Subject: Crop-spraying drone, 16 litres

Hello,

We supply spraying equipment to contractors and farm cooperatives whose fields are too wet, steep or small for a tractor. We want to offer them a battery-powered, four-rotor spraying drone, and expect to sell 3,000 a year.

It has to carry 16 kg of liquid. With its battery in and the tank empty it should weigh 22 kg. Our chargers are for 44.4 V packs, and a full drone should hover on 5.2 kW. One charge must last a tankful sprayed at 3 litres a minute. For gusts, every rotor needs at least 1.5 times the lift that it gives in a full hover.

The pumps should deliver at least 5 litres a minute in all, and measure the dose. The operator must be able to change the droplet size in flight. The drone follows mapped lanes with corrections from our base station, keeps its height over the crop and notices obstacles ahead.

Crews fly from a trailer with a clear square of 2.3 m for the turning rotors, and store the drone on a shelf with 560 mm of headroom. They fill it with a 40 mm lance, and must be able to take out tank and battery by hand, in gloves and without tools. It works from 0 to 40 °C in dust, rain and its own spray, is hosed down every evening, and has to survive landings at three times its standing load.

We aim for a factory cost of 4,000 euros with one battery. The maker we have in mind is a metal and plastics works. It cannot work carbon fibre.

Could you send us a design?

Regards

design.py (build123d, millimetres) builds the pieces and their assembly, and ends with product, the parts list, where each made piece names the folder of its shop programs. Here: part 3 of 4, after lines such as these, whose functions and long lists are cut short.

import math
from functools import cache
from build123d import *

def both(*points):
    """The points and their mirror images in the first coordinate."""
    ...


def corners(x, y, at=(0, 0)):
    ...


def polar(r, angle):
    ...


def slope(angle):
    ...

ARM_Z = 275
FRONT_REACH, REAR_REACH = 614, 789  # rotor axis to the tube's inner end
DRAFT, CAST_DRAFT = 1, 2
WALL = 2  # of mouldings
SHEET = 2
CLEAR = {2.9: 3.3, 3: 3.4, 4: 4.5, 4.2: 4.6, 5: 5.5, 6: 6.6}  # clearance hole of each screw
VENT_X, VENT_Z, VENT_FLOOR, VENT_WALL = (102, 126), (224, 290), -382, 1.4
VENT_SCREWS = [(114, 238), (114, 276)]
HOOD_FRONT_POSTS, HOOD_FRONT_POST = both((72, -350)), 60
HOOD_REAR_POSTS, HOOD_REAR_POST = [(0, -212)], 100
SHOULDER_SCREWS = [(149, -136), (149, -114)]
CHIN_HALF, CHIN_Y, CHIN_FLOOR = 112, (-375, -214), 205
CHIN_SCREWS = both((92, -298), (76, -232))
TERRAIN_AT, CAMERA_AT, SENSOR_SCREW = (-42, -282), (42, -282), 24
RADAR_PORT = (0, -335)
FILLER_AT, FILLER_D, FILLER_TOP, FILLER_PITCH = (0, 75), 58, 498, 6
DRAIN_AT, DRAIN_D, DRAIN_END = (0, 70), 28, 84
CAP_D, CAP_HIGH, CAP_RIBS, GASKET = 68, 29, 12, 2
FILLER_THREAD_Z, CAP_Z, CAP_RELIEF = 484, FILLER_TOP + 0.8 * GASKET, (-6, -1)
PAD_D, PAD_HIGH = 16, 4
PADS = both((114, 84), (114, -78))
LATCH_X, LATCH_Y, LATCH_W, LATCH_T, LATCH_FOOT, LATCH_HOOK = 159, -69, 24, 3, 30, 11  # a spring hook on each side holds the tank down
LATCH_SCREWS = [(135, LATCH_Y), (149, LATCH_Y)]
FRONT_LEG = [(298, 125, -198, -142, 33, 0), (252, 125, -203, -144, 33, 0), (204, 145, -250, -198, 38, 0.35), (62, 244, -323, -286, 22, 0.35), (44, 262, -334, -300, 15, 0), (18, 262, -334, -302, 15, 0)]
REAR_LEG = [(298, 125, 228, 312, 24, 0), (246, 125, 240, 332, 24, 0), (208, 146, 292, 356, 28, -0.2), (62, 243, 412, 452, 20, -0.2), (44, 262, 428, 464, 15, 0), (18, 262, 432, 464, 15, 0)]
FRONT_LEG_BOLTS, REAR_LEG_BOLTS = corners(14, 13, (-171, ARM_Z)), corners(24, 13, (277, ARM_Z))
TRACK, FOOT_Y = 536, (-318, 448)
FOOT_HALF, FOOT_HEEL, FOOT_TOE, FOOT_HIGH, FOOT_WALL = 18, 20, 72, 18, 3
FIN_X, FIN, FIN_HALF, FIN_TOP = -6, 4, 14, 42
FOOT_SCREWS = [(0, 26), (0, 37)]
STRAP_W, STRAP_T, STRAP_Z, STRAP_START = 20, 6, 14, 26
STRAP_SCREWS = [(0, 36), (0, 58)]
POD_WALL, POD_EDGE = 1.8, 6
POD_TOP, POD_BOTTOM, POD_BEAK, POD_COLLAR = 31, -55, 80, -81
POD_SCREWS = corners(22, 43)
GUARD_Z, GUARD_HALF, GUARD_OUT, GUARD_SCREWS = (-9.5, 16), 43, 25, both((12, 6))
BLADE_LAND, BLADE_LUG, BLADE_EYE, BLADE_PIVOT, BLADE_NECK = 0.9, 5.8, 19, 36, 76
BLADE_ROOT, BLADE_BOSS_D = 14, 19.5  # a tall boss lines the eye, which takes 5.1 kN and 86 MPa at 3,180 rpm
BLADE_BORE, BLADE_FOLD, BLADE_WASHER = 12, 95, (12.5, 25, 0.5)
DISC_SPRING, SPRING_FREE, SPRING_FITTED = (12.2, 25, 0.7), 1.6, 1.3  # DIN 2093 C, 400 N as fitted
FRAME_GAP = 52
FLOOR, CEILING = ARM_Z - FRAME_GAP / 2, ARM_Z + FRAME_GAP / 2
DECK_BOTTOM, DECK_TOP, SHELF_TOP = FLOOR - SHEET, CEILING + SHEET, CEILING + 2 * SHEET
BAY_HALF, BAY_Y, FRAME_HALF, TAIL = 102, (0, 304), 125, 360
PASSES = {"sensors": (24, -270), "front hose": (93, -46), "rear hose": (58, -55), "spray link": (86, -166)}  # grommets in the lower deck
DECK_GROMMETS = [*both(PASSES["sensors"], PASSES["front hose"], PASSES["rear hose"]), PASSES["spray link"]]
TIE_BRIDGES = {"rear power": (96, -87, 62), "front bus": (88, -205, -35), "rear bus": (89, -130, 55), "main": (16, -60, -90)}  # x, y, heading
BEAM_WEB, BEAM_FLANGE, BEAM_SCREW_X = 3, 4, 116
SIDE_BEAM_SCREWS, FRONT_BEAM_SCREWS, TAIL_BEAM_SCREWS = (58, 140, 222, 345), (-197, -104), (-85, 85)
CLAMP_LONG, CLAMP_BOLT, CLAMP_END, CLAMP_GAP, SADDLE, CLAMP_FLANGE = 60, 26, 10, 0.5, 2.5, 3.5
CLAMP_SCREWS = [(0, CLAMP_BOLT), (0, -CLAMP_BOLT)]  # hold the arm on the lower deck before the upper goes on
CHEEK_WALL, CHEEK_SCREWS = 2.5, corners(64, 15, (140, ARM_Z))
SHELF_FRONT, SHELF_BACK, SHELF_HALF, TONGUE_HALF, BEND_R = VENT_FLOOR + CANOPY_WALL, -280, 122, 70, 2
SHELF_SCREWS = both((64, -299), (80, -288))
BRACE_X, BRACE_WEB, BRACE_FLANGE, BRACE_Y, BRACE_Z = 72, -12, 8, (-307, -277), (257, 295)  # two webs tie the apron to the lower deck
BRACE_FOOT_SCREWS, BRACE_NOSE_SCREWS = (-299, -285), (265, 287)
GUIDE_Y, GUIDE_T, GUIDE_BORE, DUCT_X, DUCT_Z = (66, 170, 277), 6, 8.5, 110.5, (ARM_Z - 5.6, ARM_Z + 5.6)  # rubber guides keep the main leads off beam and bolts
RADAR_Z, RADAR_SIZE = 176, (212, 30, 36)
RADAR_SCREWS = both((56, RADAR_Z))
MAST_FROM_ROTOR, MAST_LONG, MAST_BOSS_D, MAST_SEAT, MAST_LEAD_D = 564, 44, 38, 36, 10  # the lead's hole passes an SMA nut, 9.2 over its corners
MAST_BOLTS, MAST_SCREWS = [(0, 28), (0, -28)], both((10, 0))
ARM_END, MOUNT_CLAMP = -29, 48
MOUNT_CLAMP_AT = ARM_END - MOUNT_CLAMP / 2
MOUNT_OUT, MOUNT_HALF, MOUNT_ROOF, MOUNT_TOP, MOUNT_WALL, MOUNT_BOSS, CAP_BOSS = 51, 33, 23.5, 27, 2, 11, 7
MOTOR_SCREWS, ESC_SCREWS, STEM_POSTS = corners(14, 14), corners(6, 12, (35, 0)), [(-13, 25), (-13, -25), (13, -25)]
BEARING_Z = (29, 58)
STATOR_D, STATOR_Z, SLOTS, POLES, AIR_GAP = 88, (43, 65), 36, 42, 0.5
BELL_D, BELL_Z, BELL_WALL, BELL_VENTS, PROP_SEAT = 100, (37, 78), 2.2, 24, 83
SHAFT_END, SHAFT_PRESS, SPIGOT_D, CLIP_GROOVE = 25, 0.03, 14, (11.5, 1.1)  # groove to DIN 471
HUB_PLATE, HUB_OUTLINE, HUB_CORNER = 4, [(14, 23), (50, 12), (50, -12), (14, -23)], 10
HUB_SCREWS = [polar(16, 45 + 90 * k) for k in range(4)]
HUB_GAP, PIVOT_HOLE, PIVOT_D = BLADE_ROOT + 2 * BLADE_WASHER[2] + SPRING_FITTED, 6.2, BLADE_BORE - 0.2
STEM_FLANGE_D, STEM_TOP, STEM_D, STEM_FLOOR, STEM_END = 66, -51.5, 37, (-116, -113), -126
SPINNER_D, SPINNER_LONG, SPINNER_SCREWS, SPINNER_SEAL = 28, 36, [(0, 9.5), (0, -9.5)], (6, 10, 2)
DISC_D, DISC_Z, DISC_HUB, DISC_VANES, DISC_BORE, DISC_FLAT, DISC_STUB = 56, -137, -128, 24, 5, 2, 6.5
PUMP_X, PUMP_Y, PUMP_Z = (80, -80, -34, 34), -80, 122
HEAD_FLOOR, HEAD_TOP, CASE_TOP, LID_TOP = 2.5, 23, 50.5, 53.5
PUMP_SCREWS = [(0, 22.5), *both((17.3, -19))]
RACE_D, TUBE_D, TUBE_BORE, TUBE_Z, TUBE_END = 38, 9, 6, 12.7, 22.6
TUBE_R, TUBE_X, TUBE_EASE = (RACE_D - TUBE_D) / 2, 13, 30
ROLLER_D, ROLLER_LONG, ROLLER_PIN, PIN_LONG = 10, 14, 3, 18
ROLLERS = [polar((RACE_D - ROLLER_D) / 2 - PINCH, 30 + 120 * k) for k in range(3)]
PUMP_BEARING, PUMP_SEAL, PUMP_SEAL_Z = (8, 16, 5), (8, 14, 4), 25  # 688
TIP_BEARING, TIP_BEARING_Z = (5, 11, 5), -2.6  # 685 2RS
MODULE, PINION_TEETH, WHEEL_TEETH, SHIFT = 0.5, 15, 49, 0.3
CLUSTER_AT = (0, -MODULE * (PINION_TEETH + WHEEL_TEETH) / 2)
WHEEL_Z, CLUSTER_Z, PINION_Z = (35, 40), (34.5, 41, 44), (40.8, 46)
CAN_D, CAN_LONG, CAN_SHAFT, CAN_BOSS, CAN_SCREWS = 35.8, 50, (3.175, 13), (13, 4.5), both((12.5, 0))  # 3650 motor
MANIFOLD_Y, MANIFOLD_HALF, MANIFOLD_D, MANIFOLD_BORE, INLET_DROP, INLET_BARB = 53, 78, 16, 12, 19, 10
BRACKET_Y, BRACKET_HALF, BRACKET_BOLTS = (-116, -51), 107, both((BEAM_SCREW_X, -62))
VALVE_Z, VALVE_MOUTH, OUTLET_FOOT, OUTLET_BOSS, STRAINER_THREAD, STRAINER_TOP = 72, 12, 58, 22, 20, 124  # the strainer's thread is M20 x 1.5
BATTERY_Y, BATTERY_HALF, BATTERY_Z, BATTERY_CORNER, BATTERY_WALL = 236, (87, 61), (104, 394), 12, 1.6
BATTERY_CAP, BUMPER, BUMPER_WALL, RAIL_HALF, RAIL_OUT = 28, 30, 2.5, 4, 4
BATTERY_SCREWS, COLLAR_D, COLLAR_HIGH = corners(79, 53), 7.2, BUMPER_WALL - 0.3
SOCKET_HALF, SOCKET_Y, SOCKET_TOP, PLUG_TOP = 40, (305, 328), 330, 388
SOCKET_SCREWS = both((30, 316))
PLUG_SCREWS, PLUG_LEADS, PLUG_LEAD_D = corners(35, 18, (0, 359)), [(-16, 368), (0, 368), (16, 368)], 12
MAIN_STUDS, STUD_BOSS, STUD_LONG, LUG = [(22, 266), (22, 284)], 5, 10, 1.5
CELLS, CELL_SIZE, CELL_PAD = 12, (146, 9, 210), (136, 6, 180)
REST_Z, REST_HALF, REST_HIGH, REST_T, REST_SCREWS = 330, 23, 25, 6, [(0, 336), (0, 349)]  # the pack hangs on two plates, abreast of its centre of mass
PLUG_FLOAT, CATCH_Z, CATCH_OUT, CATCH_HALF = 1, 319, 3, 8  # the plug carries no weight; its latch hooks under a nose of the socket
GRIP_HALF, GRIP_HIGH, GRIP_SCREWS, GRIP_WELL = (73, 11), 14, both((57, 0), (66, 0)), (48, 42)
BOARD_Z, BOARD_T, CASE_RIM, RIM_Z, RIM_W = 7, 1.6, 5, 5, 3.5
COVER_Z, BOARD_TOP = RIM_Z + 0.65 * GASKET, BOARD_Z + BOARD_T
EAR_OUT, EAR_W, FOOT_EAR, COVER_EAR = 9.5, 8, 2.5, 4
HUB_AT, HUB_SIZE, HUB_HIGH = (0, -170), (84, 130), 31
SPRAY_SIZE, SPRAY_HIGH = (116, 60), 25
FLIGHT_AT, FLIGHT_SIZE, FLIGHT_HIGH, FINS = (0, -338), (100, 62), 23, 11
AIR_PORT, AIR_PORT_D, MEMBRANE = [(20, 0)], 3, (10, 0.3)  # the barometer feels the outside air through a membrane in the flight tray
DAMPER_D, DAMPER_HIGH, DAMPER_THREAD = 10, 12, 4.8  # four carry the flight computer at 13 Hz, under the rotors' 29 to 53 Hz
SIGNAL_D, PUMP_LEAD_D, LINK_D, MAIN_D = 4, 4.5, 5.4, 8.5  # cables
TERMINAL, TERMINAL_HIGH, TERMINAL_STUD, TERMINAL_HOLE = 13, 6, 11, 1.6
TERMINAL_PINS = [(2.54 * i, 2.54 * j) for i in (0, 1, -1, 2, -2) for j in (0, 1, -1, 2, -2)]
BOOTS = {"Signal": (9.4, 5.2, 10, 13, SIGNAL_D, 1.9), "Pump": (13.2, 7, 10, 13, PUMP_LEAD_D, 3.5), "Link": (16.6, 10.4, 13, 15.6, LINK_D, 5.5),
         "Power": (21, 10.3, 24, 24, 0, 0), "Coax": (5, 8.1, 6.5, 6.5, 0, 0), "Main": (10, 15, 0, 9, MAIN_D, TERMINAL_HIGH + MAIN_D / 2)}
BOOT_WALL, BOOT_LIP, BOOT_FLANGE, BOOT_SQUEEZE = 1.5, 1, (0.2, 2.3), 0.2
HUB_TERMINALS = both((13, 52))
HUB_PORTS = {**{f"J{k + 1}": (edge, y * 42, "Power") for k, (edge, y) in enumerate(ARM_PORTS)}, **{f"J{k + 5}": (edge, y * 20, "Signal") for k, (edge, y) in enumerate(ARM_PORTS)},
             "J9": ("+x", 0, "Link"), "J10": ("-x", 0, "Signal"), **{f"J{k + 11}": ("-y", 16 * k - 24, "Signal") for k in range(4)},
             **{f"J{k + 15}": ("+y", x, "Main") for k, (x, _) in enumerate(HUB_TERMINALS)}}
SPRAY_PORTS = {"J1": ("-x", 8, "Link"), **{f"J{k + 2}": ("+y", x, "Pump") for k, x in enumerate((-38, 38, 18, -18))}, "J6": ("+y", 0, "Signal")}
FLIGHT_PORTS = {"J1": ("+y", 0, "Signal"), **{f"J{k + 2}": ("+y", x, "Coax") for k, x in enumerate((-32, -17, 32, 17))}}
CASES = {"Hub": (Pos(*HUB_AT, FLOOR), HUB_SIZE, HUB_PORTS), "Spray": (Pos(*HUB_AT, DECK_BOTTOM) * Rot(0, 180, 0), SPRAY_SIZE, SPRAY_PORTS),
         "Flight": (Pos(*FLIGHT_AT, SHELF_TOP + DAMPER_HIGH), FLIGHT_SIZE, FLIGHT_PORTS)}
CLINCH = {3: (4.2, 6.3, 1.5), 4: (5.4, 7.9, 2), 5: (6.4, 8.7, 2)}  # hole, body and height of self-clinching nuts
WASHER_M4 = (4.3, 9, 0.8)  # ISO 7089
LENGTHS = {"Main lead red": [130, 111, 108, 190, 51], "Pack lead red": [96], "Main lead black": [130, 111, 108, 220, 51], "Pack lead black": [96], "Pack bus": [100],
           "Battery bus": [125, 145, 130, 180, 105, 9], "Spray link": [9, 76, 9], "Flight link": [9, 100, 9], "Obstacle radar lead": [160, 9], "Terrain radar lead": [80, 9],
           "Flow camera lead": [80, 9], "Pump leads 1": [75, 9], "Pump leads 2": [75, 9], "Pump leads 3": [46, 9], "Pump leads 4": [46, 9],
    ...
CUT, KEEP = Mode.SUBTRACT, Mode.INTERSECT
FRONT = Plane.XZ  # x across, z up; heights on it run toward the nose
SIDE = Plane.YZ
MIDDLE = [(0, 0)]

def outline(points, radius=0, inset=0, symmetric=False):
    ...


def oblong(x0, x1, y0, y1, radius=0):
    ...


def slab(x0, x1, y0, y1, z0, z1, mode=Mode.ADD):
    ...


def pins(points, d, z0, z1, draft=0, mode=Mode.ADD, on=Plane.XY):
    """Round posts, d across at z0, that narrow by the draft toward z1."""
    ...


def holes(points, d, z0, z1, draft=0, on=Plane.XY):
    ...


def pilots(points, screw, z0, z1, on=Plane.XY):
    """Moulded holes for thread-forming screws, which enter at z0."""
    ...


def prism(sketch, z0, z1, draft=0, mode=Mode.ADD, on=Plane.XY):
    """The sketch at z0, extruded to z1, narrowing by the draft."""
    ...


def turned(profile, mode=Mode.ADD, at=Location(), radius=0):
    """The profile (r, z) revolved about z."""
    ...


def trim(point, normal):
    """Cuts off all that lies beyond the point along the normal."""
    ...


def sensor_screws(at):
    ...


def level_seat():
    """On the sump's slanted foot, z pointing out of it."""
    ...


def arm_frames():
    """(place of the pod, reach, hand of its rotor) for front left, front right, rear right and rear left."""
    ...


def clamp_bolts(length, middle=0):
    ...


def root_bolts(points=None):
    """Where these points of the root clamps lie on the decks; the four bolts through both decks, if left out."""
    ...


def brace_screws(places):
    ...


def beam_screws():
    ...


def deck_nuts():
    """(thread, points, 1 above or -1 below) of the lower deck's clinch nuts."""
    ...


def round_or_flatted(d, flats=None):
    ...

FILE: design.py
def make_cell_stack():
    """Twelve pouch cells under their management board; it stands on z = 0."""
    wide, thick, high = CELL_SIZE
    deep = CELLS * thick / 2
    with BuildPart() as stack:
        slab(-wide / 2, wide / 2, -deep, deep, 0, high)
        for k in range(1, CELLS):
            for x in (-wide / 2, wide / 2):
                slab(x - 4, x + 4, k * thick - deep - 0.5, k * thick - deep + 0.5, 0, high, CUT)
        slab(-55, 55, -45, 45, high, high + 18)
    return stack.part


def make_cell_pad():
    """On the stack's face; it gives as the cells swell."""
    (wide, thick, high), face = CELL_PAD, CELLS * CELL_SIZE[1] / 2
    with BuildPart() as pad:
        slab(-wide / 2, wide / 2, face, face + thick, CELL_SIZE[2] - high, CELL_SIZE[2])
    return pad.part


def make_battery_plug():
    face, back, foot = BATTERY_Y + BATTERY_HALF[1], SOCKET_Y[1], SOCKET_TOP + PLUG_FLOAT
    arm, hook, root = back + CATCH_OUT + 0.4, CATCH_Z - 0.3, PLUG_TOP - 24
    latch = [(back, root), (arm + 2.5, root), (arm + 2.5, hook - 3), (arm + 12, hook - 3), (arm + 12, hook - 6), (arm, hook - 6), (back + 0.4, hook - 1), (back + 0.4, hook),
             (arm, hook), (arm, root - 4), (back, root - 4)]
    with BuildPart() as plug:
        prism(outline([(face, foot), (back, foot), (back, root), (face + 12, PLUG_TOP), (face, PLUG_TOP)]), -29, 29, on=SIDE)
        prism(outline(latch), -CATCH_HALF, CATCH_HALF, on=SIDE)
        prism(oblong(-SOCKET_HALF - 1, SOCKET_HALF + 1, foot, PLUG_TOP, 5), -face - 4, -face, on=FRONT)
        pins([(-19, SOCKET_TOP + 18)], 14, -back, -back - 1.5, on=FRONT)  # switch
        pins(PLUG_LEADS, PLUG_LEAD_D - 0.4, -face, 3 - face, on=FRONT)
        holes(PLUG_SCREWS, CLEAR[4], -face, -face - 4, on=FRONT)
        for k in range(-2, 3):  # blades
            slab(10 * k - 1.5, 10 * k + 1.5, SOCKET_Y[0] + 5, back - 5, SOCKET_TOP - 15, foot)
    return plug.part


def make_battery_socket():
    with BuildPart() as socket:
        prism(oblong(-SOCKET_HALF, SOCKET_HALF, *SOCKET_Y, 4), FLOOR, SOCKET_TOP)
        chamfer(socket.edges().group_by(Axis.Z)[-1], 2)
        for k in range(-2, 3):
            slab(10 * k - 1.5, 10 * k + 1.5, SOCKET_Y[0] + 4.5, SOCKET_Y[1] - 4.5, SOCKET_TOP - 17, SOCKET_TOP, CUT)
        pins(MAIN_STUDS, 13, -SOCKET_Y[1], -SOCKET_Y[1] - STUD_BOSS, on=FRONT)
        pins(MAIN_STUDS, 6, -SOCKET_Y[1], -SOCKET_Y[1] - STUD_BOSS - STUD_LONG, on=FRONT)
        back, (x, low), (_, high) = SOCKET_Y[1], *MAIN_STUDS
        for k in (-1, 0, 1):  # barriers part the lugs and keep them from turning
            z = ARM_Z + k * (high - low)
            slab(x - 12, SOCKET_HALF - 4, back, back + STUD_BOSS + STUD_LONG + 1, z - 1, z + 1)
        prism(outline([(back, CATCH_Z), (back + CATCH_OUT, CATCH_Z), (back + CATCH_OUT, CATCH_Z + 1.5), (back, CATCH_Z + 8)]), -CATCH_HALF, CATCH_HALF, on=SIDE)
        holes(SOCKET_SCREWS, 4, FLOOR, FLOOR + 8)
    return socket.part


# Boards and sensors
def board_screws(size, at=(0, 0)):
    return corners(size[0] / 2 - 5, size[1] / 2 - 5, at)


def case_feet(size, at=(0, 0)):
    return corners(size[0] / 2 + EAR_OUT, size[1] / 2 - 5, at)


def cover_screws(size):
    return corners(size[0] / 2 - 5, size[1] / 2 + EAR_OUT)


def board_plan(size, out=0):
    return oblong(-size[0] / 2 - out, size[0] / 2 + out, -size[1] / 2 - out, size[1] / 2 + out, 3 + out)


def bare_board(size):
    with BuildPart() as board:
        prism(board_plan(size), 0, BOARD_T)
        holes(board_screws(size), 3.2, 0, BOARD_T)
    return board.part


def ears(points, along, z0, z1):
    """Adds a lug from the case's wall out to each point, along x (0) or y (1)."""
    lug = oblong(CASE_RIM - WALL + 0.3 - EAR_OUT, 0, -EAR_W / 2, EAR_W / 2) + round_or_flatted(EAR_W)
    for point in points:
        prism(Pos(*point) * Rot(0, 0, 90 * along + 180 * (point[along] < 0)) * lug, z0, z1, DRAFT)


def tray(size):
    """The board stands on blind bosses; the cover's screws lie outside the gasket, and their bosses set its squeeze."""
    with BuildPart() as part:
        prism(board_plan(size, CASE_RIM), 0, RIM_Z, DRAFT)
        ears(case_feet(size), 0, 0, FOOT_EAR)
        ears(cover_screws(size), 1, 0, FOOT_EAR)
        pins(cover_screws(size), 6.6, COVER_Z, 1, -DRAFT)
        prism(board_plan(size, CASE_RIM - RIM_W), RIM_Z, WALL, DRAFT, CUT)
        pins(board_screws(size), 6.6, BOARD_Z, 1, -DRAFT)
        pilots(board_screws(size), 2.9, BOARD_Z, 1.4)
        pilots(cover_screws(size), 2.9, COVER_Z, 0)
        holes(case_feet(size), CLEAR[3], 0, FOOT_EAR)
    return part.part


def case_gasket(size):
    with BuildPart() as gasket:
        prism(board_plan(size, CASE_RIM), 0, GASKET)
        prism(board_plan(size, CASE_RIM - RIM_W), 0, GASKET, mode=CUT)
    return gasket.part


def port_outline(kind, grow=0):
    """A boot's section; it runs on below the cover's rim."""
    half, top = BOOTS[kind][0] / 2 + BOOT_WALL + grow, BOARD_TOP + BOOTS[kind][1] + BOOT_WALL + grow
    return outline([(half + top * slope(DRAFT), -grow), (half, top)], BOOT_WALL + grow, symmetric=True)


def port_plane(size, edge, place):
    """At the board's edge, y up and z pointing out of the case."""
    way = int(edge[0] + "1")
    return Plane((way * size[0] / 2, place, 0), (0, way, 0), (way, 0, 0)) if edge[1] == "x" else Plane((place, way * size[1] / 2, 0), (-way, 0, 0), (0, way, 0))


def boot(kind):
    """Threaded on the cable before its plug is crimped, and pushed over the plug; the cover squeezes it on the gasket and traps its flange."""
    wide, high, room, reach, bore, centre = BOOTS[kind]
    with BuildPart() as part:
        prism(port_outline(kind), BOOT_FLANGE[0], reach)
        prism(port_outline(kind, BOOT_LIP), *BOOT_FLANGE)
        trim((0, COVER_Z, 0), (0, -1, 0))
        if room:
            prism(oblong(-wide / 2, wide / 2, BOARD_TOP - 0.4 * bool(bore), BOARD_TOP + high, 0.5), 0, room, mode=CUT)
        if bore:
            holes([(0, BOARD_TOP + centre)], bore, 0, reach)
    return part.part


def make_signal_boot():
    return boot("Signal")


def make_pump_boot():
    return boot("Pump")


def make_link_boot():
    return boot("Link")


def make_power_boot():
    """Grips both halves of an XT90 pair, whose solder cups are potted."""
    return boot("Power")


def make_coax_boot():
    """Grips the body of a sealed SMA socket."""
    return boot("Coax")


def make_main_boot():
    return boot("Main")


def cover_skin(size, high, inset=0):
    with BuildPart() as skin:
        prism(board_plan(size, CASE_RIM - inset), COVER_Z, high - inset, CAST_DRAFT)
        fillet(skin.edges().group_by(Axis.Z)[-1], 2.8 - inset)
    return skin.part


def cover(size, high, ports):
    """Adds a lid with a notch for each boot."""
    add(cover_skin(size, high))
    ears(cover_screws(size), 1, COVER_Z, COVER_Z + COVER_EAR)
    add(cover_skin(size, high, WALL), mode=CUT)
    for edge, place, kind in ports.values():
        prism(port_outline(kind, -BOOT_SQUEEZE), 0, CASE_RIM + 1, mode=CUT, on=port_plane(size, edge, place))
    holes(cover_screws(size), CLEAR[2.9], COVER_Z + COVER_EAR, COVER_Z, -CAST_DRAFT)


def make_hub_board():
    with BuildPart() as board:
        add(bare_board(HUB_SIZE))
        holes([(x + u, y + v) for x, y in HUB_TERMINALS for u, v in TERMINAL_PINS], TERMINAL_HOLE, 0, BOARD_T)
    return board.part


def make_spray_board():
    return bare_board(SPRAY_SIZE)


def make_flight_board():
    return bare_board(FLIGHT_SIZE)


def make_hub_tray():
    return tray(HUB_SIZE)


def make_spray_tray():
    return tray(SPRAY_SIZE)


def make_flight_tray():
    with BuildPart() as part:
        add(tray(FLIGHT_SIZE))
        holes(AIR_PORT, AIR_PORT_D, WALL, 0, DRAFT)
    return part.part


def make_air_membrane():
    with BuildPart() as membrane:
        pins(MIDDLE, MEMBRANE[0], 0, MEMBRANE[1])
    return membrane.part


def make_hub_gasket():
    return case_gasket(HUB_SIZE)


def make_spray_gasket():
    return case_gasket(SPRAY_SIZE)


def make_flight_gasket():
    return case_gasket(FLIGHT_SIZE)


def make_hub_cover():
    with BuildPart() as part:
        cover(HUB_SIZE, HUB_HIGH, HUB_PORTS)
    return part.part


def make_spray_cover():
    with BuildPart() as part:
        cover(SPRAY_SIZE, SPRAY_HIGH, SPRAY_PORTS)
    return part.part


def make_flight_cover():
    with BuildPart() as part:
        cover(FLIGHT_SIZE, FLIGHT_HIGH, FLIGHT_PORTS)
        for k in range(FINS):
            x = 8 * (k - FINS // 2)
            prism(oblong(x - 1.1, x + 1.1, -27, 27, 1), FLIGHT_HIGH, FLIGHT_HIGH + 6, 3)
    return part.part


def make_main_terminal():
    with BuildPart() as terminal:
        prism(oblong(-TERMINAL / 2, TERMINAL / 2, -TERMINAL / 2, TERMINAL / 2), 0, TERMINAL_HIGH)
        pins(MIDDLE, 6, TERMINAL_HIGH, TERMINAL_HIGH + TERMINAL_STUD)
        chamfer(terminal.edges().group_by(Axis.Z)[-1], 0.6)
        pins(TERMINAL_PINS, TERMINAL_HOLE - 0.2, 0, -BOARD_T - 1.1)
    return terminal.part


def make_damper():
    with BuildPart() as damper:
        pins(MIDDLE, DAMPER_D, 0, DAMPER_HIGH)
        holes(MIDDLE, 3, 0, DAMPER_THREAD)
        holes(MIDDLE, 3, DAMPER_HIGH - DAMPER_THREAD, DAMPER_HIGH)
    return damper.part


def make_obstacle_radar():
    wide, deep, high = RADAR_SIZE
    with BuildPart() as radar:
        prism(oblong(-wide / 2, wide / 2, RADAR_Z - high / 2, RADAR_Z + high / 2, 14), -SHELF_FRONT, deep - SHELF_FRONT, on=FRONT)
        fillet(radar.edges().group_by(Axis.Y)[0], 3)
        prism(oblong(6 - wide / 2, wide / 2 - 6, RADAR_Z - high / 2 + 6, RADAR_Z + high / 2 - 6, 8), deep - SHELF_FRONT - 1, deep - SHELF_FRONT, mode=CUT, on=FRONT)
        holes(RADAR_SCREWS, 4, -SHELF_FRONT, 8 - SHELF_FRONT, on=FRONT)
    return radar.part


def sensor_case(half, deep):
    """Adds a sealed module that hangs from z = 0."""
    prism(oblong(-half, half, -30, 30, 8), 0, -deep, 4)
    holes(sensor_screws((0, 0)), 3, 0, -7)


def make_terrain_radar():
    with BuildPart() as radar:
        sensor_case(32, 16)
        prism(oblong(-25, 25, -23, 23, 6), -16, -19, 20)
    return radar.part


def make_flow_camera():
    with BuildPart() as camera:
        sensor_case(20, 18)
        pins(MIDDLE, 18, -18, -32, 5)
        holes(MIDDLE, 11, -32, -30)
    return camera.part


# Standard parts
def hexagon(flats):
    return outline([polar(flats / math.sqrt(3), 60 * k) for k in range(6)])

def make_screw(standard):
    """The head bears on z = 0."""
    kind, size = standard.split()
    d, length = (float(v) for v in size.lstrip("M").split("x"))
    head, high, key = {"ISO4762": (1.5 * d + 1, d, d - 1), "ISO7380": (min(1.9 * d, 10.5), 0.55 * d, {3: 2, 4: 2.5, 5: 3}.get(d, 4)), "TAPPING": (1.9 * d, 0.83 * d, 0)}[kind]
    crown = {"ISO4762": [(1, 0.9), (0.9, 1)], "ISO7380": [(1, 0.15), (0.91, 0.4), (0.72, 0.75), (0.48, 1)], "TAPPING": [(1, 0.58), (0.65, 1)]}[kind]
    tip = [(0.38 * d, -length), (d / 2, 0.12 * d - length)] if key else [(0.1 * d, -length), (d / 2, 0.8 * d - length)]
    with BuildPart() as screw:
        turned([(0, -length), *tip, (d / 2, 0), (head / 2, 0), *((r * head / 2, z * high) for r, z in crown), (0, high)])
        if key:
            prism(hexagon(key), 0.4 * high, high, mode=CUT)
        else:
            slab(-0.5 * d, 0.5 * d, -0.12 * d, 0.12 * d, 0.45 * high, high, CUT)
            slab(-0.12 * d, 0.12 * d, -0.5 * d, 0.5 * d, 0.45 * high, high, CUT)
    return screw.part


def make_lock_nut(d):
    flats, high, top = {4: (7, 3.2, 5), 5: (8, 4.7, 6.2), 6: (10, 5.2, 7)}[d]  # ISO 10511
    with BuildPart() as nut:
        prism(hexagon(flats), 0, high)
        pins(MIDDLE, 0.94 * flats, high, top, 17)
        holes(MIDDLE, d, 0, top)
    return nut.part


def make_dome_nut():
    with BuildPart() as nut:  # DIN 986 M4
        prism(hexagon(7), 0, 3.2)
        pins(MIDDLE, 6.6, 3.2, 9.6)
        fillet(nut.edges().group_by(Axis.Z)[-1], 3.1)
        holes(MIDDLE, 4, 0, 7.6)
    return nut.part


def make_clinch_nut(d):
    hole, body, high = CLINCH[d]
    with BuildPart() as nut:
        turned([(d / 2, -0.9), (hole / 2, -0.9), (hole / 2, 0), (body / 2, 0), (body / 2, high), (d / 2, high)])
    return nut.part


def make_standoff(length):
    with BuildPart() as post:
        prism(hexagon(5.5), 0, length)
        holes(MIDDLE, 3, 0, 9)
        holes(MIDDLE, 3, length - 9, length)
    return post.part


def make_ring(bore, outside, wide):
    """A bearing's ring or a shaft seal."""
    with BuildPart() as ring:
        pins(MIDDLE, outside, 0, wide)
        holes(MIDDLE, bore, 0, wide)
        chamfer(ring.edges().filter_by(GeomType.CIRCLE), 0.2)
    return ring.part


def make_washer(bore, outside, thick):
    with BuildPart() as washer:
        pins(MIDDLE, outside, 0, thick)
        holes(MIDDLE, bore, 0, thick)
    return washer.part


def make_disc_spring():
    """Unloaded, on its inner edge."""
    bore, outside, thick = DISC_SPRING
    with BuildPart() as spring:
        turned([(bore / 2, 0), (bore / 2, thick), (outside / 2, SPRING_FREE), (outside / 2, SPRING_FREE - thick)])
    return spring.part


def make_dowel():
    with BuildPart() as pin:  # ISO 2338
        pins(MIDDLE, ROLLER_PIN, 0, PIN_LONG)
        chamfer(pin.edges().filter_by(GeomType.CIRCLE), 0.3)
    return pin.part


def make_circlip():
    inner = CLIP_GROOVE[0] / 2
    with BuildPart() as ring:  # DIN 471 12 x 1
        with BuildSketch():
            with Locations((0, 0.36)):
                Circle(inner + 1.44)
            add(oblong(-5, 5, -12, -3.5))
            Circle(inner + 3.3, mode=KEEP)
            Circle(inner, mode=CUT)
            add(oblong(-1.65, 1.65, -12, 0), mode=CUT)
            with Locations(both((3.35, -6.5))):
                Circle(0.85, mode=CUT)
        extrude(amount=1)
    return ring.part


def make_tank_pad():
    with BuildPart() as pad:
        pins(MIDDLE, PAD_D, 0, -PAD_HIGH, 18)
    return pad.part


# Assembly: each put() places copies and is a step of the order
PLACES, BODIES, JOINS, JOINTS, STOPS, COUPLES, DRIVES, ORDER, BENCHES = {}, {"airframe": []}, [], [], [], [], [], [], []
FITTED_BOOTS = {}
HERE, OVER = Location(), Rot(180, 0, 0)
UP, DOWN = (0, 0, 1), (0, 0, -1)
SCREW_NAMES = {"ISO4762": "Cap screw", "ISO7380": "Button screw", "TAPPING": "Tapping screw"}
SIDES = ((1, "Left"), (-1, "Right"))


def spot(frame, point):
    return [round(v, 3) for v in (frame * Pos(*point)).position]


def way_of(frame, way):
    return [round(v, 5) for v in (frame * Pos(*way)).position - frame.position]


def step(names, way, travel, frame=HERE, **words):
    (BENCHES[-1] if BENCHES else ORDER).append({"put": names, **({"from": way_of(frame, way), "travel": travel} if way else {}), **words})


def copy_of(piece, place, body=None):
    PLACES.setdefault(piece, []).append(place)
    name = f"{piece}-{len(PLACES[piece])}"
    if body:
        BODIES.setdefault(body, []).append(name)
    return name


def put(piece, places=HERE, way=None, travel=60, body=None, join=None, **words):
    """Fits copies that come from way, in the first one's coordinates; join is (copy, how)."""
    many = places if isinstance(places, list) else [places]
    names = [copy_of(piece, place, body) for place in many]
    step(names, way, travel, many[0], **words)
    JOINS.extend([name, *join] for name in names if join)
    return names if many is places else names[0]


def at(frame, points, z, up=1):
    return [frame * Pos(x, y, z) * (HERE if up > 0 else OVER) for x, y in points]


def facing(points, way):
    return [Plane(point, z_dir=way).location for point in points]


def screw(standard, places, body=None, beyond=2):
    kind, size = standard.split()
    put(f"{SCREW_NAMES[kind]} {size}", places, UP, float(size.split("x")[1]) + beyond, body)


def nuts(d, places, body=None, travel=10):
    put(f"Lock nut M{d}", places, UP, travel, body)


def bench():
    BENCHES.append([])


def fit(name, way, travel, frame=HERE, **words):
    """Takes what was built on the last bench, and fits it as one."""
    ORDER.append({"group": name, "steps": BENCHES.pop()})
    step(["@" + name], way, travel, frame, **words)


def bearing(kind, place, way, travel, body, seat, how):
    rings = [copy_of(f"{kind} bearing outer ring", place), copy_of(f"{kind} bearing inner ring", place, body)]
    step(rings, way, travel, place)
    JOINS.append([rings[0], seat, how])
    return rings[1]


def hinge(name, frame, point, way=1, **words):
    JOINTS.append({"name": name, "type": "hinge", "on": "airframe", "moves": name, "at": spot(frame, point), "axis": [0, 0, way], **words})


def open_case(kind):
    frame, size, _ = CASES[kind]
    base = put(f"{kind} tray", frame, UP)
    screw("ISO7380 M3x6" if kind == "Flight" else "ISO7380 M3x8", at(frame, case_feet(size), FOOT_EAR))
    put(f"{kind} gasket", frame * Pos(0, 0, RIM_Z), UP, 20, join=(base, "glue"))
    if kind == "Flight":
        put("Air membrane", at(frame, AIR_PORT, WALL), UP, 20, join=(base, "glue"))
    board = put(f"{kind} board", frame * Pos(0, 0, BOARD_Z), UP)
    screw("TAPPING 2.9x6.5", at(frame, board_screws(size), BOARD_TOP))
    return board


def close_case(kind):
    frame, size, ports = CASES[kind]
    for ref, (edge, place, name) in ports.items():
        FITTED_BOOTS[kind, ref] = put(f"{name} boot", frame * port_plane(size, edge, place).location, UP, BOOTS[name][3] + 2)
    put(f"{kind} cover", frame, UP, 30)
    screw("TAPPING 2.9x9.5", at(frame, cover_screws(size), COVER_Z + COVER_EAR))


def build_frame():
    deck = put("Lower deck", Pos(0, 0, DECK_BOTTOM))
    for d, points, up in deck_nuts():
        put(f"Clinch nut M{d}", at(HERE, points, FLOOR if up > 0 else DECK_BOTTOM, up), UP, 10, join=(deck, "press"))
    put("Deck grommet", at(HERE, DECK_GROMMETS, DECK_BOTTOM), UP, 10, join=(deck, "snap"))
    put("Edge trim", HERE, (0, 1, 0), 15, join=(deck, "glue"))
    hub = open_case("Hub")
    put("Main terminal", at(CASES["Hub"][0], HUB_TERMINALS, BOARD_TOP), UP, 10, join=(hub, "solder"))  # reflowed with the board's other parts
    open_case("Spray")
    for piece, bolts in (("Side beam", REAR_LEG_BOLTS), ("Front beam", FRONT_LEG_BOLTS)):
        for s, side in SIDES:
            bench()
            channel = put(piece, Pos(0, 0, ARM_Z) * Rot(0, 90 - 90 * s, 0))
            put("Clinch nut M5", facing([(s * (FRAME_HALF - BEAM_WEB), y, z) for y, z in bolts], (-s, 0, 0)), UP, 10, join=(channel, "press"))
            fit(f"{side} {piece}".lower(), UP, 60)
    put("Lead guide", [FRONT.offset(-y - GUIDE_T / 2).location for y in GUIDE_Y], (-1, 0, 0), 25, join=("Side beam-1", "glue"))
    for x in (BRACE_X, -BRACE_X):
        brace = put("Nose brace", Pos(x, 0, 0), UP)
        put("Clinch nut M4", facing([(x, SHELF_FRONT + 2 * SHEET, z) for z in BRACE_NOSE_SCREWS], (0, 1, 0)), UP, 10, join=(brace, "press"))
    screw("ISO7380 M4x8", at(HERE, brace_screws(BRACE_FOOT_SCREWS), FLOOR + SHEET))
    screw("ISO7380 M4x8", at(HERE, [p for p in beam_screws()[:-2] if p[1] != FRONT_BEAM_SCREWS[1]], DECK_BOTTOM, -1))
    put("Battery socket", HERE, UP, 100)
    screw("ISO7380 M4x8", at(HERE, SOCKET_SCREWS, DECK_BOTTOM, -1))


def build_landing_gear():
    for s, side in SIDES:
        for end, name, rows, bolts, size, foot_y in ((1, "front", FRONT_LEG, FRONT_LEG_BOLTS, "M5x40", FOOT_Y[0]), (-1, "rear", REAR_LEG, REAR_LEG_BOLTS, "M5x30", FOOT_Y[1])):
            bench()
            sleeves = put(f"{name.title()} leg sleeve", facing([(s * FRAME_HALF, y, z) for y, z in bolts], (s, 0, 0)))
            moulding = put(f"{side} {name} leg", HERE, (s, 0, 0))
            JOINS.extend([moulding, sleeve, "overmould"] for sleeve in sleeves)
            fit(f"{side.lower()} {name} leg", (s, 0, 0), 60)
            screw(f"ISO7380 {size}", facing([(s * (FRAME_HALF + rows[0][4]), y, z) for y, z in bolts], (s, 0, 0)))
            put("Foot A" if s == end else "Foot B", Pos(s * TRACK / 2, foot_y) * Rot(0, 0, 90 - 90 * end), DOWN)
            screw("TAPPING 4.2x16", facing([(s * (TRACK / 2 + FIN_X - FIN + (z - 4 - FOOT_HIGH) * slope(DRAFT / 2)), foot_y + y, z) for y, z in FOOT_SCREWS], (-s, 0, 0)))
        put("Skid strap", Plane((s * TRACK / 2, FOOT_Y[0] + STRAP_START, STRAP_Z + STRAP_T / 2), (0, 1, 0), (1, 0, 0)).location, (0, 1, 0), 20)
        screw("TAPPING 4.2x16", at(HERE, [(s * TRACK / 2, v) for _, y in STRAP_SCREWS for v in (FOOT_Y[0] + y, FOOT_Y[1] - y)], STRAP_Z + STRAP_T))


def build_pump(n, x):
    pump, body = Pos(x, PUMP_Y, PUMP_Z), f"pump {n}"
    bench()
    case = put("Gear case", pump)
    put("Pump seal", pump * Pos(0, 0, PUMP_SEAL_Z), UP, 30, join=(case, "press"))
    bench()
    shaft = put("Pump shaft", pump, body=body)
    inner = bearing("Pump", pump * Pos(0, 0, PUMP_SEAL_Z + PUMP_SEAL[2]), UP, 30, body, case, "glue")
    JOINS.append([inner, shaft, "press"])
    fit(f"pump spindle {n}", UP, 60)
    wheel = put("Output gear", pump, UP, 25, body, (shaft, "glue"))  # the flats drive it, and retaining compound keeps it on
    put("Dowel pin", pump * Pos(*CLUSTER_AT, PUMP_SEAL_Z + PUMP_SEAL[2]), UP, 25, join=(case, "press"))
    bench()
    cluster = put("Cluster gear", pump * Pos(*CLUSTER_AT), body=f"cluster {n}")
    put("Cluster bush", pump * Pos(*CLUSTER_AT, CLUSTER_Z[0] + 1.5), UP, 15, f"cluster {n}", (cluster, "press"))
    fit(f"cluster gear {n}", UP, 25)
    bench()
    can = [copy_of("Pump motor", pump * Pos(0, 0, LID_TOP)), copy_of("Pump motor shaft", pump * Pos(0, 0, LID_TOP), f"pinion {n}")]
    step(can, None, 0)
    put("Gear lid", pump, DOWN, 20)
    screw("ISO7380 M3x6", at(pump, CAN_SCREWS, CASE_TOP, -1))
    pinion = put("Motor pinion", pump, DOWN, 15, f"pinion {n}", (can[1], "press"))
    fit(f"pump drive {n}", UP, 30)
    screw("TAPPING 2.9x13", at(pump, PUMP_SCREWS[:1], LID_TOP))
    fit(f"pump unit {n}", DOWN, 70)
    screw("TAPPING 2.9x13", at(pump, PUMP_SCREWS[1:], LID_TOP + SHEET))
    for name, point in ((body, (0, 0, PUMP_SEAL_Z)), (f"cluster {n}", (*CLUSTER_AT, CLUSTER_Z[1])), (f"pinion {n}", (0, 0, LID_TOP))):
        hinge(name, pump, point, 1 if x > 0 else -1)
    ratio = -WHEEL_TEETH / PINION_TEETH
    COUPLES.extend([{"follows": f"cluster {n}", "drive": body, "ratio": ratio, "between": [cluster, wheel]},
                    {"follows": f"pinion {n}", "drive": f"cluster {n}", "ratio": ratio, "between": [pinion, cluster]}])
    DRIVES.append({"joint": body, "by": can, "rated": 0.33, "peak": 0.53, "speed": 4200, "brake": False})


def close_pump(n, x):
    pump, body = Pos(x, PUMP_Y, PUMP_Z), f"pump {n}"
    bench()
    carriers = [put("Roller carrier", pump, body=body)]
    dowels = put("Dowel pin", at(pump, ROLLERS, TUBE_Z - PIN_LONG / 2), UP, 25, body)
    put("Pump roller", at(pump, ROLLERS, TUBE_Z), UP, 25, body)  # each also turns on its pin
    carriers.append(put("Roller carrier", pump * Pos(0, 0, 2 * TUBE_Z) * Rot(0, 180, 0), DOWN, 25, body))
    JOINS.extend([dowel, carrier, "press"] for dowel in dowels for carrier in carriers)
    fit(f"rollers {n}", DOWN, 30)
    bench()
    head = put("Pump head", pump)
    bearing("Tip", pump * Pos(0, 0, TIP_BEARING_Z), UP, 30, body, head, "glue")
    fit(f"pump head {n}", DOWN, 30)
    screw("TAPPING 2.9x32", at(pump, PUMP_SCREWS, 0, -1))


def build_pumps():
    bench()
    put("Pump bracket")
    for n, x in enumerate(PUMP_X, 1):
        build_pump(n, x)
    bench()
    place = Pos(0, PUMP_Y + MANIFOLD_Y, PUMP_Z + TUBE_Z)
    manifold = put("Manifold", place)
    for s in (1, -1):
        put("Manifold plug", place * Rot(0, 90 * s, 0) * Pos(0, 0, MANIFOLD_HALF), UP, 8, join=(manifold, "weld"))
    for n, x in enumerate(PUMP_X, 1):
        pump = Pos(x, PUMP_Y, PUMP_Z)
        bench()
        tube = put("Pump tube", pump)
        for u in (TUBE_X, -TUBE_X):
            put("Tube ferrule", pump * Pos(u, TUBE_END - 0.3, TUBE_Z) * FRONT.location, join=(tube, "crimp"), along=tube)
        put("Outlet elbow", pump * Pos(math.copysign(TUBE_X, x), 0, 0), (0, 1, 0), 12, join=(tube, "press"))
        fit(f"pump tube {n}", (0, -1, 0), 20)
        JOINS.append([tube, manifold, "press"])
    fit("tube set", DOWN, 30)
    for n, x in enumerate(PUMP_X, 1):
        close_pump(n, x)
    fit("pump bank", DOWN, 60)
    screw("ISO7380 M4x8", at(HERE, both((BEAM_SCREW_X, FRONT_BEAM_SCREWS[1])) + BRACKET_BOLTS, DECK_BOTTOM - SHEET, -1))
    close_case("Spray")


def build_chin():
    bench()
    chin = put("Chin")
    put("Deck grommet", Pos(*RADAR_PORT, CHIN_FLOOR), UP, 10, join=(chin, "snap"))
    for piece, point in (("Terrain radar", TERRAIN_AT), ("Flow camera", CAMERA_AT)):
        put(piece, Pos(*point, CHIN_FLOOR), DOWN)
        screw("ISO7380 M3x8", at(HERE, sensor_screws(point), CHIN_FLOOR + WALL))
    fit("chin", DOWN, 20)
    screw("ISO7380 M3x6", at(HERE, CHIN_SCREWS, DECK_BOTTOM - WALL, -1), beyond=45)


def build_motor(n, pod, hand):
    body = f"rotor {n}"
    bench()
    base = put("Motor base", pod)
    rings = [bearing("Motor", pod * Pos(0, 0, BEARING_Z[1]), DOWN, 45, body, base, "press")]
    put("Bearing spacer", pod, DOWN, 40)
    rings.append(bearing("Motor", pod * Pos(0, 0, BEARING_Z[0]), DOWN, 20, body, base, "press"))
    stator = put("Stator", pod, UP, join=(base, "glue"))
    bench()
    bell = put("Motor bell", pod, body=body)
    magnets = put("Magnet ring", pod, DOWN, 40, body, (bell, "glue"))
    shaft = put("Motor shaft", pod, UP, 70, body, (bell, "press"))
    fit(f"bell {n}", UP, 60)
    JOINS.extend([ring, shaft, "press"] for ring in rings)
    put("Circlip", pod * Pos(0, 0, BEARING_Z[0] - 1), DOWN, 10, body, (shaft, "snap"))
    fit(f"motor {n}", UP, 30)
    screw("ISO4762 M4x12", at(pod, MOTOR_SCREWS, MOUNT_ROOF, -1))
    hinge(body, pod, (0, 0, STATOR_Z[0]), hand)
    DRIVES.append({"joint": body, "by": [stator, magnets], "rated": 5, "peak": 7.8, "speed": 19100, "brake": False})


def build_arm(n, pod, reach, hand):
    root = pod * Pos(CLAMP_LONG / 2 - reach, 0, 0)
    bench()
    tube = put("Front arm" if reach == FRONT_REACH else "Rear arm", pod)
    put("Arm grommet", pod * Pos(-reach, 0, 0) * Rot(0, 90, 0), DOWN, 15, join=(tube, "press"))
    put("Motor mount", pod, UP)
    put("Mount cap", pod * Pos(MOUNT_CLAMP_AT, 0, 0) * OVER, UP)
    screw("ISO4762 M4x16", at(pod, clamp_bolts(MOUNT_CLAMP, MOUNT_CLAMP_AT), -CAP_BOSS, -1))
    put("Motor controller", pod, DOWN)
    screw("ISO7380 M3x8", at(pod, ESC_SCREWS, MOUNT_TOP))
    bench()
    put("Upper pod shell", pod)
    beak = pod * Pos(POD_BEAK, 0, 0) * Rot(0, -DRAFT, 0)
    put("Pod guard", beak, (1, 0, 0), 20)
    screw("TAPPING 2.9x13", at(beak * SIDE.location, GUARD_SCREWS, -POD_WALL, -1))
    fit(f"pod top {n}", UP, 40)
    put("Stem post", at(pod, STEM_POSTS, STEM_TOP), DOWN)
    screw("ISO7380 M3x12", at(pod, STEM_POSTS, POD_TOP))
    build_motor(n, pod, hand)
    if reach == REAR_REACH:
        mast = pod * Pos(-MAST_FROM_ROTOR, 0, 0)
        for piece, place in (("RTK antenna", mast), ("Link antenna", mast * OVER)):
            bench()
            put("Mast clamp", place)
            put(piece, place, UP)
            screw("ISO7380 M3x8", at(place, MAST_SCREWS, MAST_SEAT - SADDLE, -1))
            fit(f"{piece} {n}", UP, 40, place)
        screw("ISO4762 M4x16", at(mast, MAST_BOLTS, CLAMP_FLANGE))
        nuts(4, at(mast, MAST_BOLTS, -CLAMP_FLANGE, -1))
    for place in (root * OVER, root):
        put("Root clamp", place, UP)
    fit(f"arm {n}", UP, 60)  # with its six screws out, an arm slides from between the decks in its clamp
    screw("ISO4762 M4x60", at(root, CLAMP_SCREWS, FRAME_GAP / 2))


def close_frame():
    nuts(6, at(CASES["Hub"][0], HUB_TERMINALS, BOARD_TOP + TERMINAL_HIGH + LUG), travel=15)
    close_case("Hub")
    for s, side in SIDES:
        put(f"{side} cheek", HERE, (-s, 0, 0), 30)
        screw("TAPPING 4.2x16", facing([(s * FRAME_HALF, y, z) for y, z in CHEEK_SCREWS], (s, 0, 0)))
    nuts(6, facing([(x, SOCKET_Y[1] + STUD_BOSS + LUG, z) for x, z in MAIN_STUDS], (0, 1, 0)), travel=30)
    put("Tail beam", Pos(0, TAIL - FRAME_HALF, ARM_Z) * Rot(0, 0, 90), (1, 0, 0), 30)
    screw("ISO7380 M4x8", at(HERE, beam_screws()[-2:], DECK_BOTTOM, -1))
    bench()
    deck = put("Upper deck", Pos(0, 0, CEILING))
    for _, side in SIDES:
        put(f"{side} shoulder", HERE, UP)
    screw("TAPPING 2.9x13", at(HERE, both(*SHOULDER_SCREWS), CEILING, -1))
    put("Rear hood post", at(HERE, HOOD_REAR_POSTS, DECK_TOP), UP)
    screw("ISO7380 M3x8", at(HERE, HOOD_REAR_POSTS, CEILING, -1))
    put("Tank pad", at(HERE, PADS, DECK_TOP, -1), DOWN, 20, join=(deck, "glue"))
    for s, _ in SIDES:
        put("Tank latch", Plane((s * LATCH_X, LATCH_Y, 0), (s, 0, 0), (0, -s, 0)).location, (1, 0, 0), 40)
    screw("ISO7380 M4x12", at(HERE, both(*LATCH_SCREWS), DECK_TOP))
    nuts(4, at(HERE, both(*LATCH_SCREWS), CEILING - LATCH_T, -1))
    bench()
    shelf = put("Nose frame")
    put("Clinch nut M3", facing([(x, SHELF_FRONT + SHEET, z) for x, z in both(*VENT_SCREWS)], (0, 1, 0)), UP, 10, join=(shelf, "press"))
    put("Damper", at(HERE, case_feet(FLIGHT_SIZE, FLIGHT_AT), SHELF_TOP), UP)
    screw("ISO7380 M3x6", at(HERE, case_feet(FLIGHT_SIZE, FLIGHT_AT), DECK_TOP, -1))
    open_case("Flight")
    put("Front hood post", at(HERE, HOOD_FRONT_POSTS, SHELF_TOP), UP)
    screw("ISO7380 M3x8", at(HERE, HOOD_FRONT_POSTS, DECK_TOP, -1))
    put("Obstacle radar", HERE, (0, -1, 0))
    screw("ISO7380 M4x8", facing([(x, SHELF_FRONT + SHEET, z) for x, z in RADAR_SCREWS], (0, 1, 0)))
    fit("avionics", UP, 40)
    screw("ISO7380 M4x10", at(HERE, SHELF_SCREWS, SHELF_TOP))
    nuts(4, at(HERE, SHELF_SCREWS, CEILING, -1))
    fit("top deck", UP, 160)
    screw("ISO7380 M4x8", at(HERE, beam_screws(), DECK_TOP))
    screw("ISO7380 M5x60", at(HERE, root_bolts(), DECK_TOP))
    screw("ISO7380 M4x8", facing([(x, SHELF_FRONT, z) for x, z in brace_screws(BRACE_NOSE_SCREWS)], (0, -1, 0)))
    close_case("Flight")


def close_pod(n, pod):
    body = f"disc {n}"
    bench()
    stem = put("Atomizer stem", pod)
    put("Atomizer seal", pod * Pos(0, 0, STEM_FLOOR[1] - SPINNER_SEAL[2]), UP, 70, join=(stem, "press"))
    motor = [copy_of("Atomizer motor", pod), copy_of("Atomizer shaft", pod, body)]
    step(motor, UP, 100)
    screw("ISO7380 M3x8", at(pod, SPINNER_SCREWS, STEM_FLOOR[0], -1))
    tube = put("Feed tube", pod, DOWN, join=(stem, "glue"))
    put("Feed elbow", pod, UP, 20, join=(tube, "press"))  # by its collet and O-ring
    fit(f"atomizer {n}", None, 0, path=[way_of(pod, (17, 0, 0)), [0, 0, -60]])
    screw("ISO7380 M3x8", at(pod, STEM_POSTS, POD_BOTTOM, -1), beyond=100)
    bench()
    shell = put("Lower pod shell", pod)
    put("Lamp lens", pod * Pos(POD_BEAK, 0, 0) * Rot(0, DRAFT, 0), (1, 0, 0), 20, join=(shell, "glue"))
    fit(f"pod bottom {n}", DOWN, 150)
    screw("TAPPING 2.9x13", at(pod, POD_SCREWS, -WALL, -1))
    put("Spray disc", pod, DOWN, 20, body)
    put("Dome nut", pod * Pos(0, 0, DISC_Z) * OVER, UP, 10, body)
    hinge(body, pod, (0, 0, STEM_FLOOR[1]))
    DRIVES.append({"joint": body, "by": motor, "rated": 0.04, "peak": 0.08, "speed": 96000, "brake": False})


def close_canopy():
    nose = put("Nose", HERE, (0, -1, 0), 240)
    put("Seam strip", HERE, UP, join=(nose, "glue"))
    for _, side in SIDES:
        put(f"{side} vent", HERE, (0, -1, 0), 70)
    screw("ISO7380 M3x8", facing([(x, VENT_FLOOR - VENT_WALL, z) for x, z in both(*VENT_SCREWS)], (0, -1, 0)))
    put("Hood", HERE, UP, 100)
    screw("ISO7380 M3x8", at(HERE, HOOD_FRONT_POSTS, SHELF_TOP + HOOD_FRONT_POST + WALL) + at(HERE, HOOD_REAR_POSTS, DECK_TOP + HOOD_REAR_POST + WALL))


def load_tank():
    bench()
    tank = put("Tank")
    put("Tank outlet", Pos(*DRAIN_AT), DOWN, 50, join=(tank, "weld"))
    put("Strainer seal", Pos(*DRAIN_AT, OUTLET_FOOT - GASKET), DOWN, 10)
    put("Strainer", Pos(*DRAIN_AT), DOWN, 80)
    step([copy_of(piece, Pos(*DRAIN_AT)) for piece in ("Tank coupling", "Hose insert")], (0, -1, 0), 15)
    seal = put("Sensor seal", level_seat().location, UP, 20, join=(tank, "press"))
    put("Level sensor", level_seat().location, UP, 25, join=(seal, "press"))
    gasket = put("Cap gasket", Pos(*FILLER_AT, FILLER_TOP), UP, 20)
    cap = put("Filler cap", Pos(*FILLER_AT, CAP_Z), UP, 30, "filler cap", lead=FILLER_PITCH, at=[*FILLER_AT, CAP_Z])
    put("Breather valve", Pos(*FILLER_AT, CAP_Z), UP, 15, "filler cap", (cap, "press"))
    hinge("filler cap", HERE, (*FILLER_AT, FILLER_THREAD_Z), type="screw", pitch=FILLER_PITCH, range=[0, 1200], comes_out=True, holds_by=[gasket, cap])
    fit("tank", UP, 300)
    JOINS.extend([tank, f"Tank latch-{n}", "snap"] for n in (1, 2))  # the hooks spring aside on their ramps
    JOINS.extend([tank, f"Tank pad-{k + 1}", "rests"] for k in range(len(PADS)))  # it lifts out once coupling, sensor and latches are released


def cell_floor():
    return BATTERY_Z[0] - BATTERY_CAP + WALL


def load_battery():
    pack = Pos(0, BATTERY_Y, 0)
    bottom, top = pack * Pos(0, 0, BATTERY_Z[0]) * OVER, pack * Pos(0, 0, BATTERY_Z[1])

    def close(end):
        seats = [end * Pos(x, y, BATTERY_CAP) * Rot(0, 0, turn) for (x, y), turn in zip(BATTERY_SCREWS, (0, -90, 90, 180))]
        put("Battery bumper", seats, UP, 40)
        put("Washer M4", at(end, BATTERY_SCREWS, BATTERY_CAP + COLLAR_HIGH), UP, 10)
        screw("ISO7380 M4x40", at(end, BATTERY_SCREWS, BATTERY_CAP + COLLAR_HIGH + WASHER_M4[2]))

    bench()
    case = put("Battery case", pack)
    put("Clinch nut M4", facing([(x, BATTERY_Y + BATTERY_HALF[1] - BATTERY_WALL, z) for x, z in PLUG_SCREWS], (0, -1, 0)), UP, 10, join=(case, "press"))
    for s, _ in SIDES:
        put("Battery rest", pack * Rot(0, 0, 90 - 90 * s), (1, 0, 0), 10)
        screw("ISO7380 M4x12", facing([(s * (BATTERY_HALF[0] + RAIL_OUT + REST_T), BATTERY_Y, z) for _, z in REST_SCREWS], (s, 0, 0)))
    put("Battery bottom", bottom, UP)
    close(bottom)
    bench()
    cells = put("Cell stack", pack * Pos(0, 0, cell_floor()), join=("Battery bottom-1", "glue"))
    for turn in (0, 180):
        put("Cell pad", pack * Pos(0, 0, cell_floor()) * Rot(0, 0, turn), (0, 1, 0), 10, join=(cells, "glue"))
    fit("cells", UP, 330)
    plug = put("Battery plug", HERE, (0, 1, 0), 20)
    screw("ISO7380 M4x8", facing([(x, BATTERY_Y + BATTERY_HALF[1] + 4, z) for x, z in PLUG_SCREWS], (0, 1, 0)))
    bench()
    put("Battery top", top)
    put("Battery handle", top * Pos(0, 0, BATTERY_CAP), UP, 20)
    screw("TAPPING 4.2x13", at(top, GRIP_SCREWS, BATTERY_CAP - WALL, -1))
    fit("battery lid", UP, 60)
    close(top)
    fit("battery", UP, 300)
    JOINS.append([plug, "Battery socket-1", "snap"])
    JOINS.extend([f"Battery rest-{n}", f"{side} cheek-1", "rests"] for n, (_, side) in enumerate(SIDES, 1))  # unlatched, the pack slides out on its rails


def build_propeller(n, pod, hand):
    body, hub, pivots = f"rotor {n}", pod * Rot(0, 0, 90), both((BLADE_PIVOT, 0))
    floor = PROP_SEAT + HUB_PLATE
    under, top = floor + BLADE_WASHER[2], floor + HUB_GAP + HUB_PLATE
    bench()
    put("Hub plate", hub * Pos(0, 0, PROP_SEAT), body=body)
    spacer = put("Hub spacer", hub * Pos(0, 0, floor), UP, 20, body)
    put("Blade bush", at(hub, pivots, floor), UP, 20, body)
    put("Blade washer", at(hub, pivots, floor), UP, 20, body)
    for letter, turn in (("a", 0), ("b", 180)):
        name, half = f"blade {n}{letter}", hub * Rot(0, 0, turn)
        blade = put("Blade CCW" if hand > 0 else "Blade CW", half * Pos(0, 0, under + BLADE_ROOT / 2), UP, 20, name)
        washer = put("Blade washer", half * Pos(BLADE_PIVOT, 0, under + BLADE_ROOT), UP, 20, body)
        put("Disc spring", half * Pos(BLADE_PIVOT, 0, floor + HUB_GAP - SPRING_FITTED), UP, 20, body)
        hinge(name, half, (BLADE_PIVOT, 0, under), on=body, range=[-BLADE_FOLD, BLADE_FOLD], holds_by=[washer, blade])
        STOPS.extend({"joint": name, "at": angle, "between": [blade, spacer]} for angle in (-BLADE_FOLD, BLADE_FOLD))
    put("Hub plate", hub * Pos(0, 0, top - HUB_PLATE), UP, 20, body)
    screw("ISO7380 M6x35", at(hub, pivots, PROP_SEAT, -1), body)
    nuts(6, at(hub, pivots, top), body)
    fit(f"propeller {n}", UP, 20)
    screw("ISO4762 M4x35", at(hub, HUB_SCREWS, top), body)


def assemble():
    build_frame()
    build_landing_gear()
    build_pumps()
    build_chin()
    for n, (pod, reach, hand) in enumerate(arm_frames(), 1):
        build_arm(n, pod, reach, hand)
    close_frame()
    for n, (pod, _, _) in enumerate(arm_frames(), 1):
        close_pod(n, pod)
    close_canopy()
    load_tank()
    load_battery()
    for n, (pod, _, hand) in enumerate(arm_frames(), 1):
        build_propeller(n, pod, hand)


def copies(piece, part):
    return [place * part for place in PLACES[piece]]


BUS_CORES = [("+12V", "red", 0.3), ("CANH", "yellow", 0.05), ("CANL", "green", 0.05), ("GND", "black", 0.3)]


def jacketed(cores, mm2=0.14, d=SIGNAL_D):
    """A round cable of twisted cores (net, colour, amps), pin for pin."""
    return {"kind": f"{len(cores)}x{mm2} twisted black PUR cable", "d": d, "cores": [[net, str(k), str(k), colour, amps] for k, (net, colour, amps) in enumerate(cores, 1)]}


def bus_nets(number):
    """Of a socket of the hub: each has its own fused 12 V, and the arms have a CAN bus to themselves."""
    bus = "MOTOR_" * (number < 9)
    return [f"+12V_J{number}", bus + "CANH", bus + "CANL", "GND"]


def bus_cable(number):
    return jacketed([(net, *core[1:]) for net, core in zip(bus_nets(number), BUS_CORES)])


def booted(end):
    """The hold in the tail of the end's boot, if it has one."""
    if "board" not in end:
        return []
    kind = end["board"].split()[0]
    frame, size, ports = CASES[kind]
    edge, place, name = ports[end["ref"]]
    _, _, room, reach, bore, centre = BOOTS[name]
    seat, copy = frame * port_plane(size, edge, place).location, FITTED_BOOTS[kind, end["ref"]]
    return [{"by": copy, "after": copy, "at": spot(seat, (0, BOARD_TOP + centre, (room + reach) / 2)), "along": way_of(seat, UP)}] if room and bore else []


def socket_of(kind, number, **words):
    return {"board": f"{kind} board-1", "ref": f"J{number}", **words}


def end_on(copy, by, point, out, frame=HERE, row=None, **words):
    return {"on": copy, "by": by, "at": spot(frame, point), "out": way_of(frame, out), **({"row": way_of(frame, row)} if row else {}), **words}


def taped(copy, point, along):
    return {"by": "tape", "on": copy, "at": list(point), "along": list(along)}


def tied(bridge, side, d):
    """A cable tie round a bundle d across and a bridge of the lower deck."""
    x, y, heading = TIE_BRIDGES[bridge]
    u, v = polar(1, heading)
    return {"tie": "Lower deck-1", "at": [side * x, y, FLOOR + d / 2], "along": [side * u, v, 0]}


def passing(grommet, side):
    x, y = PASSES[grommet]
    return side * x, y, FLOOR - SHEET / 2


def harness(name, after, first, way, last, wires=(), cable=None, **run):
    """One run from end to end; way lists points and holds, and wires (net, size, amps) go pin for pin."""
    lengths, holds = iter(LENGTHS.get(name, [0] * 9)), {}
    via = ["a", next(lengths)]
    for station in [*booted(first), *way, *booted(last)]:
        if isinstance(station, dict):
            holds[f"h{len(holds) + 1}"] = station
            via += [f"h{len(holds)}", next(lengths)]
        else:
            via.append(list(station))
    return {"name": name, "after": after, "ends": {"a": first, "b": last}, "holds": holds, "runs": [{"via": [*via, "b"], **run}],
            "wires": [[net, f"a.{k}", f"b.{k}", size, amps] for k, (net, size, amps) in enumerate(wires, 1)], "cables": [{**cable, "from": "a", "to": "b"}] if cable else []}


def phases(name, size, amps):
    return [(f"{name}_{phase}", f"{size} {colour} silicone", amps) for phase, colour in zip("UVW", ("blue", "yellow", "black"))]
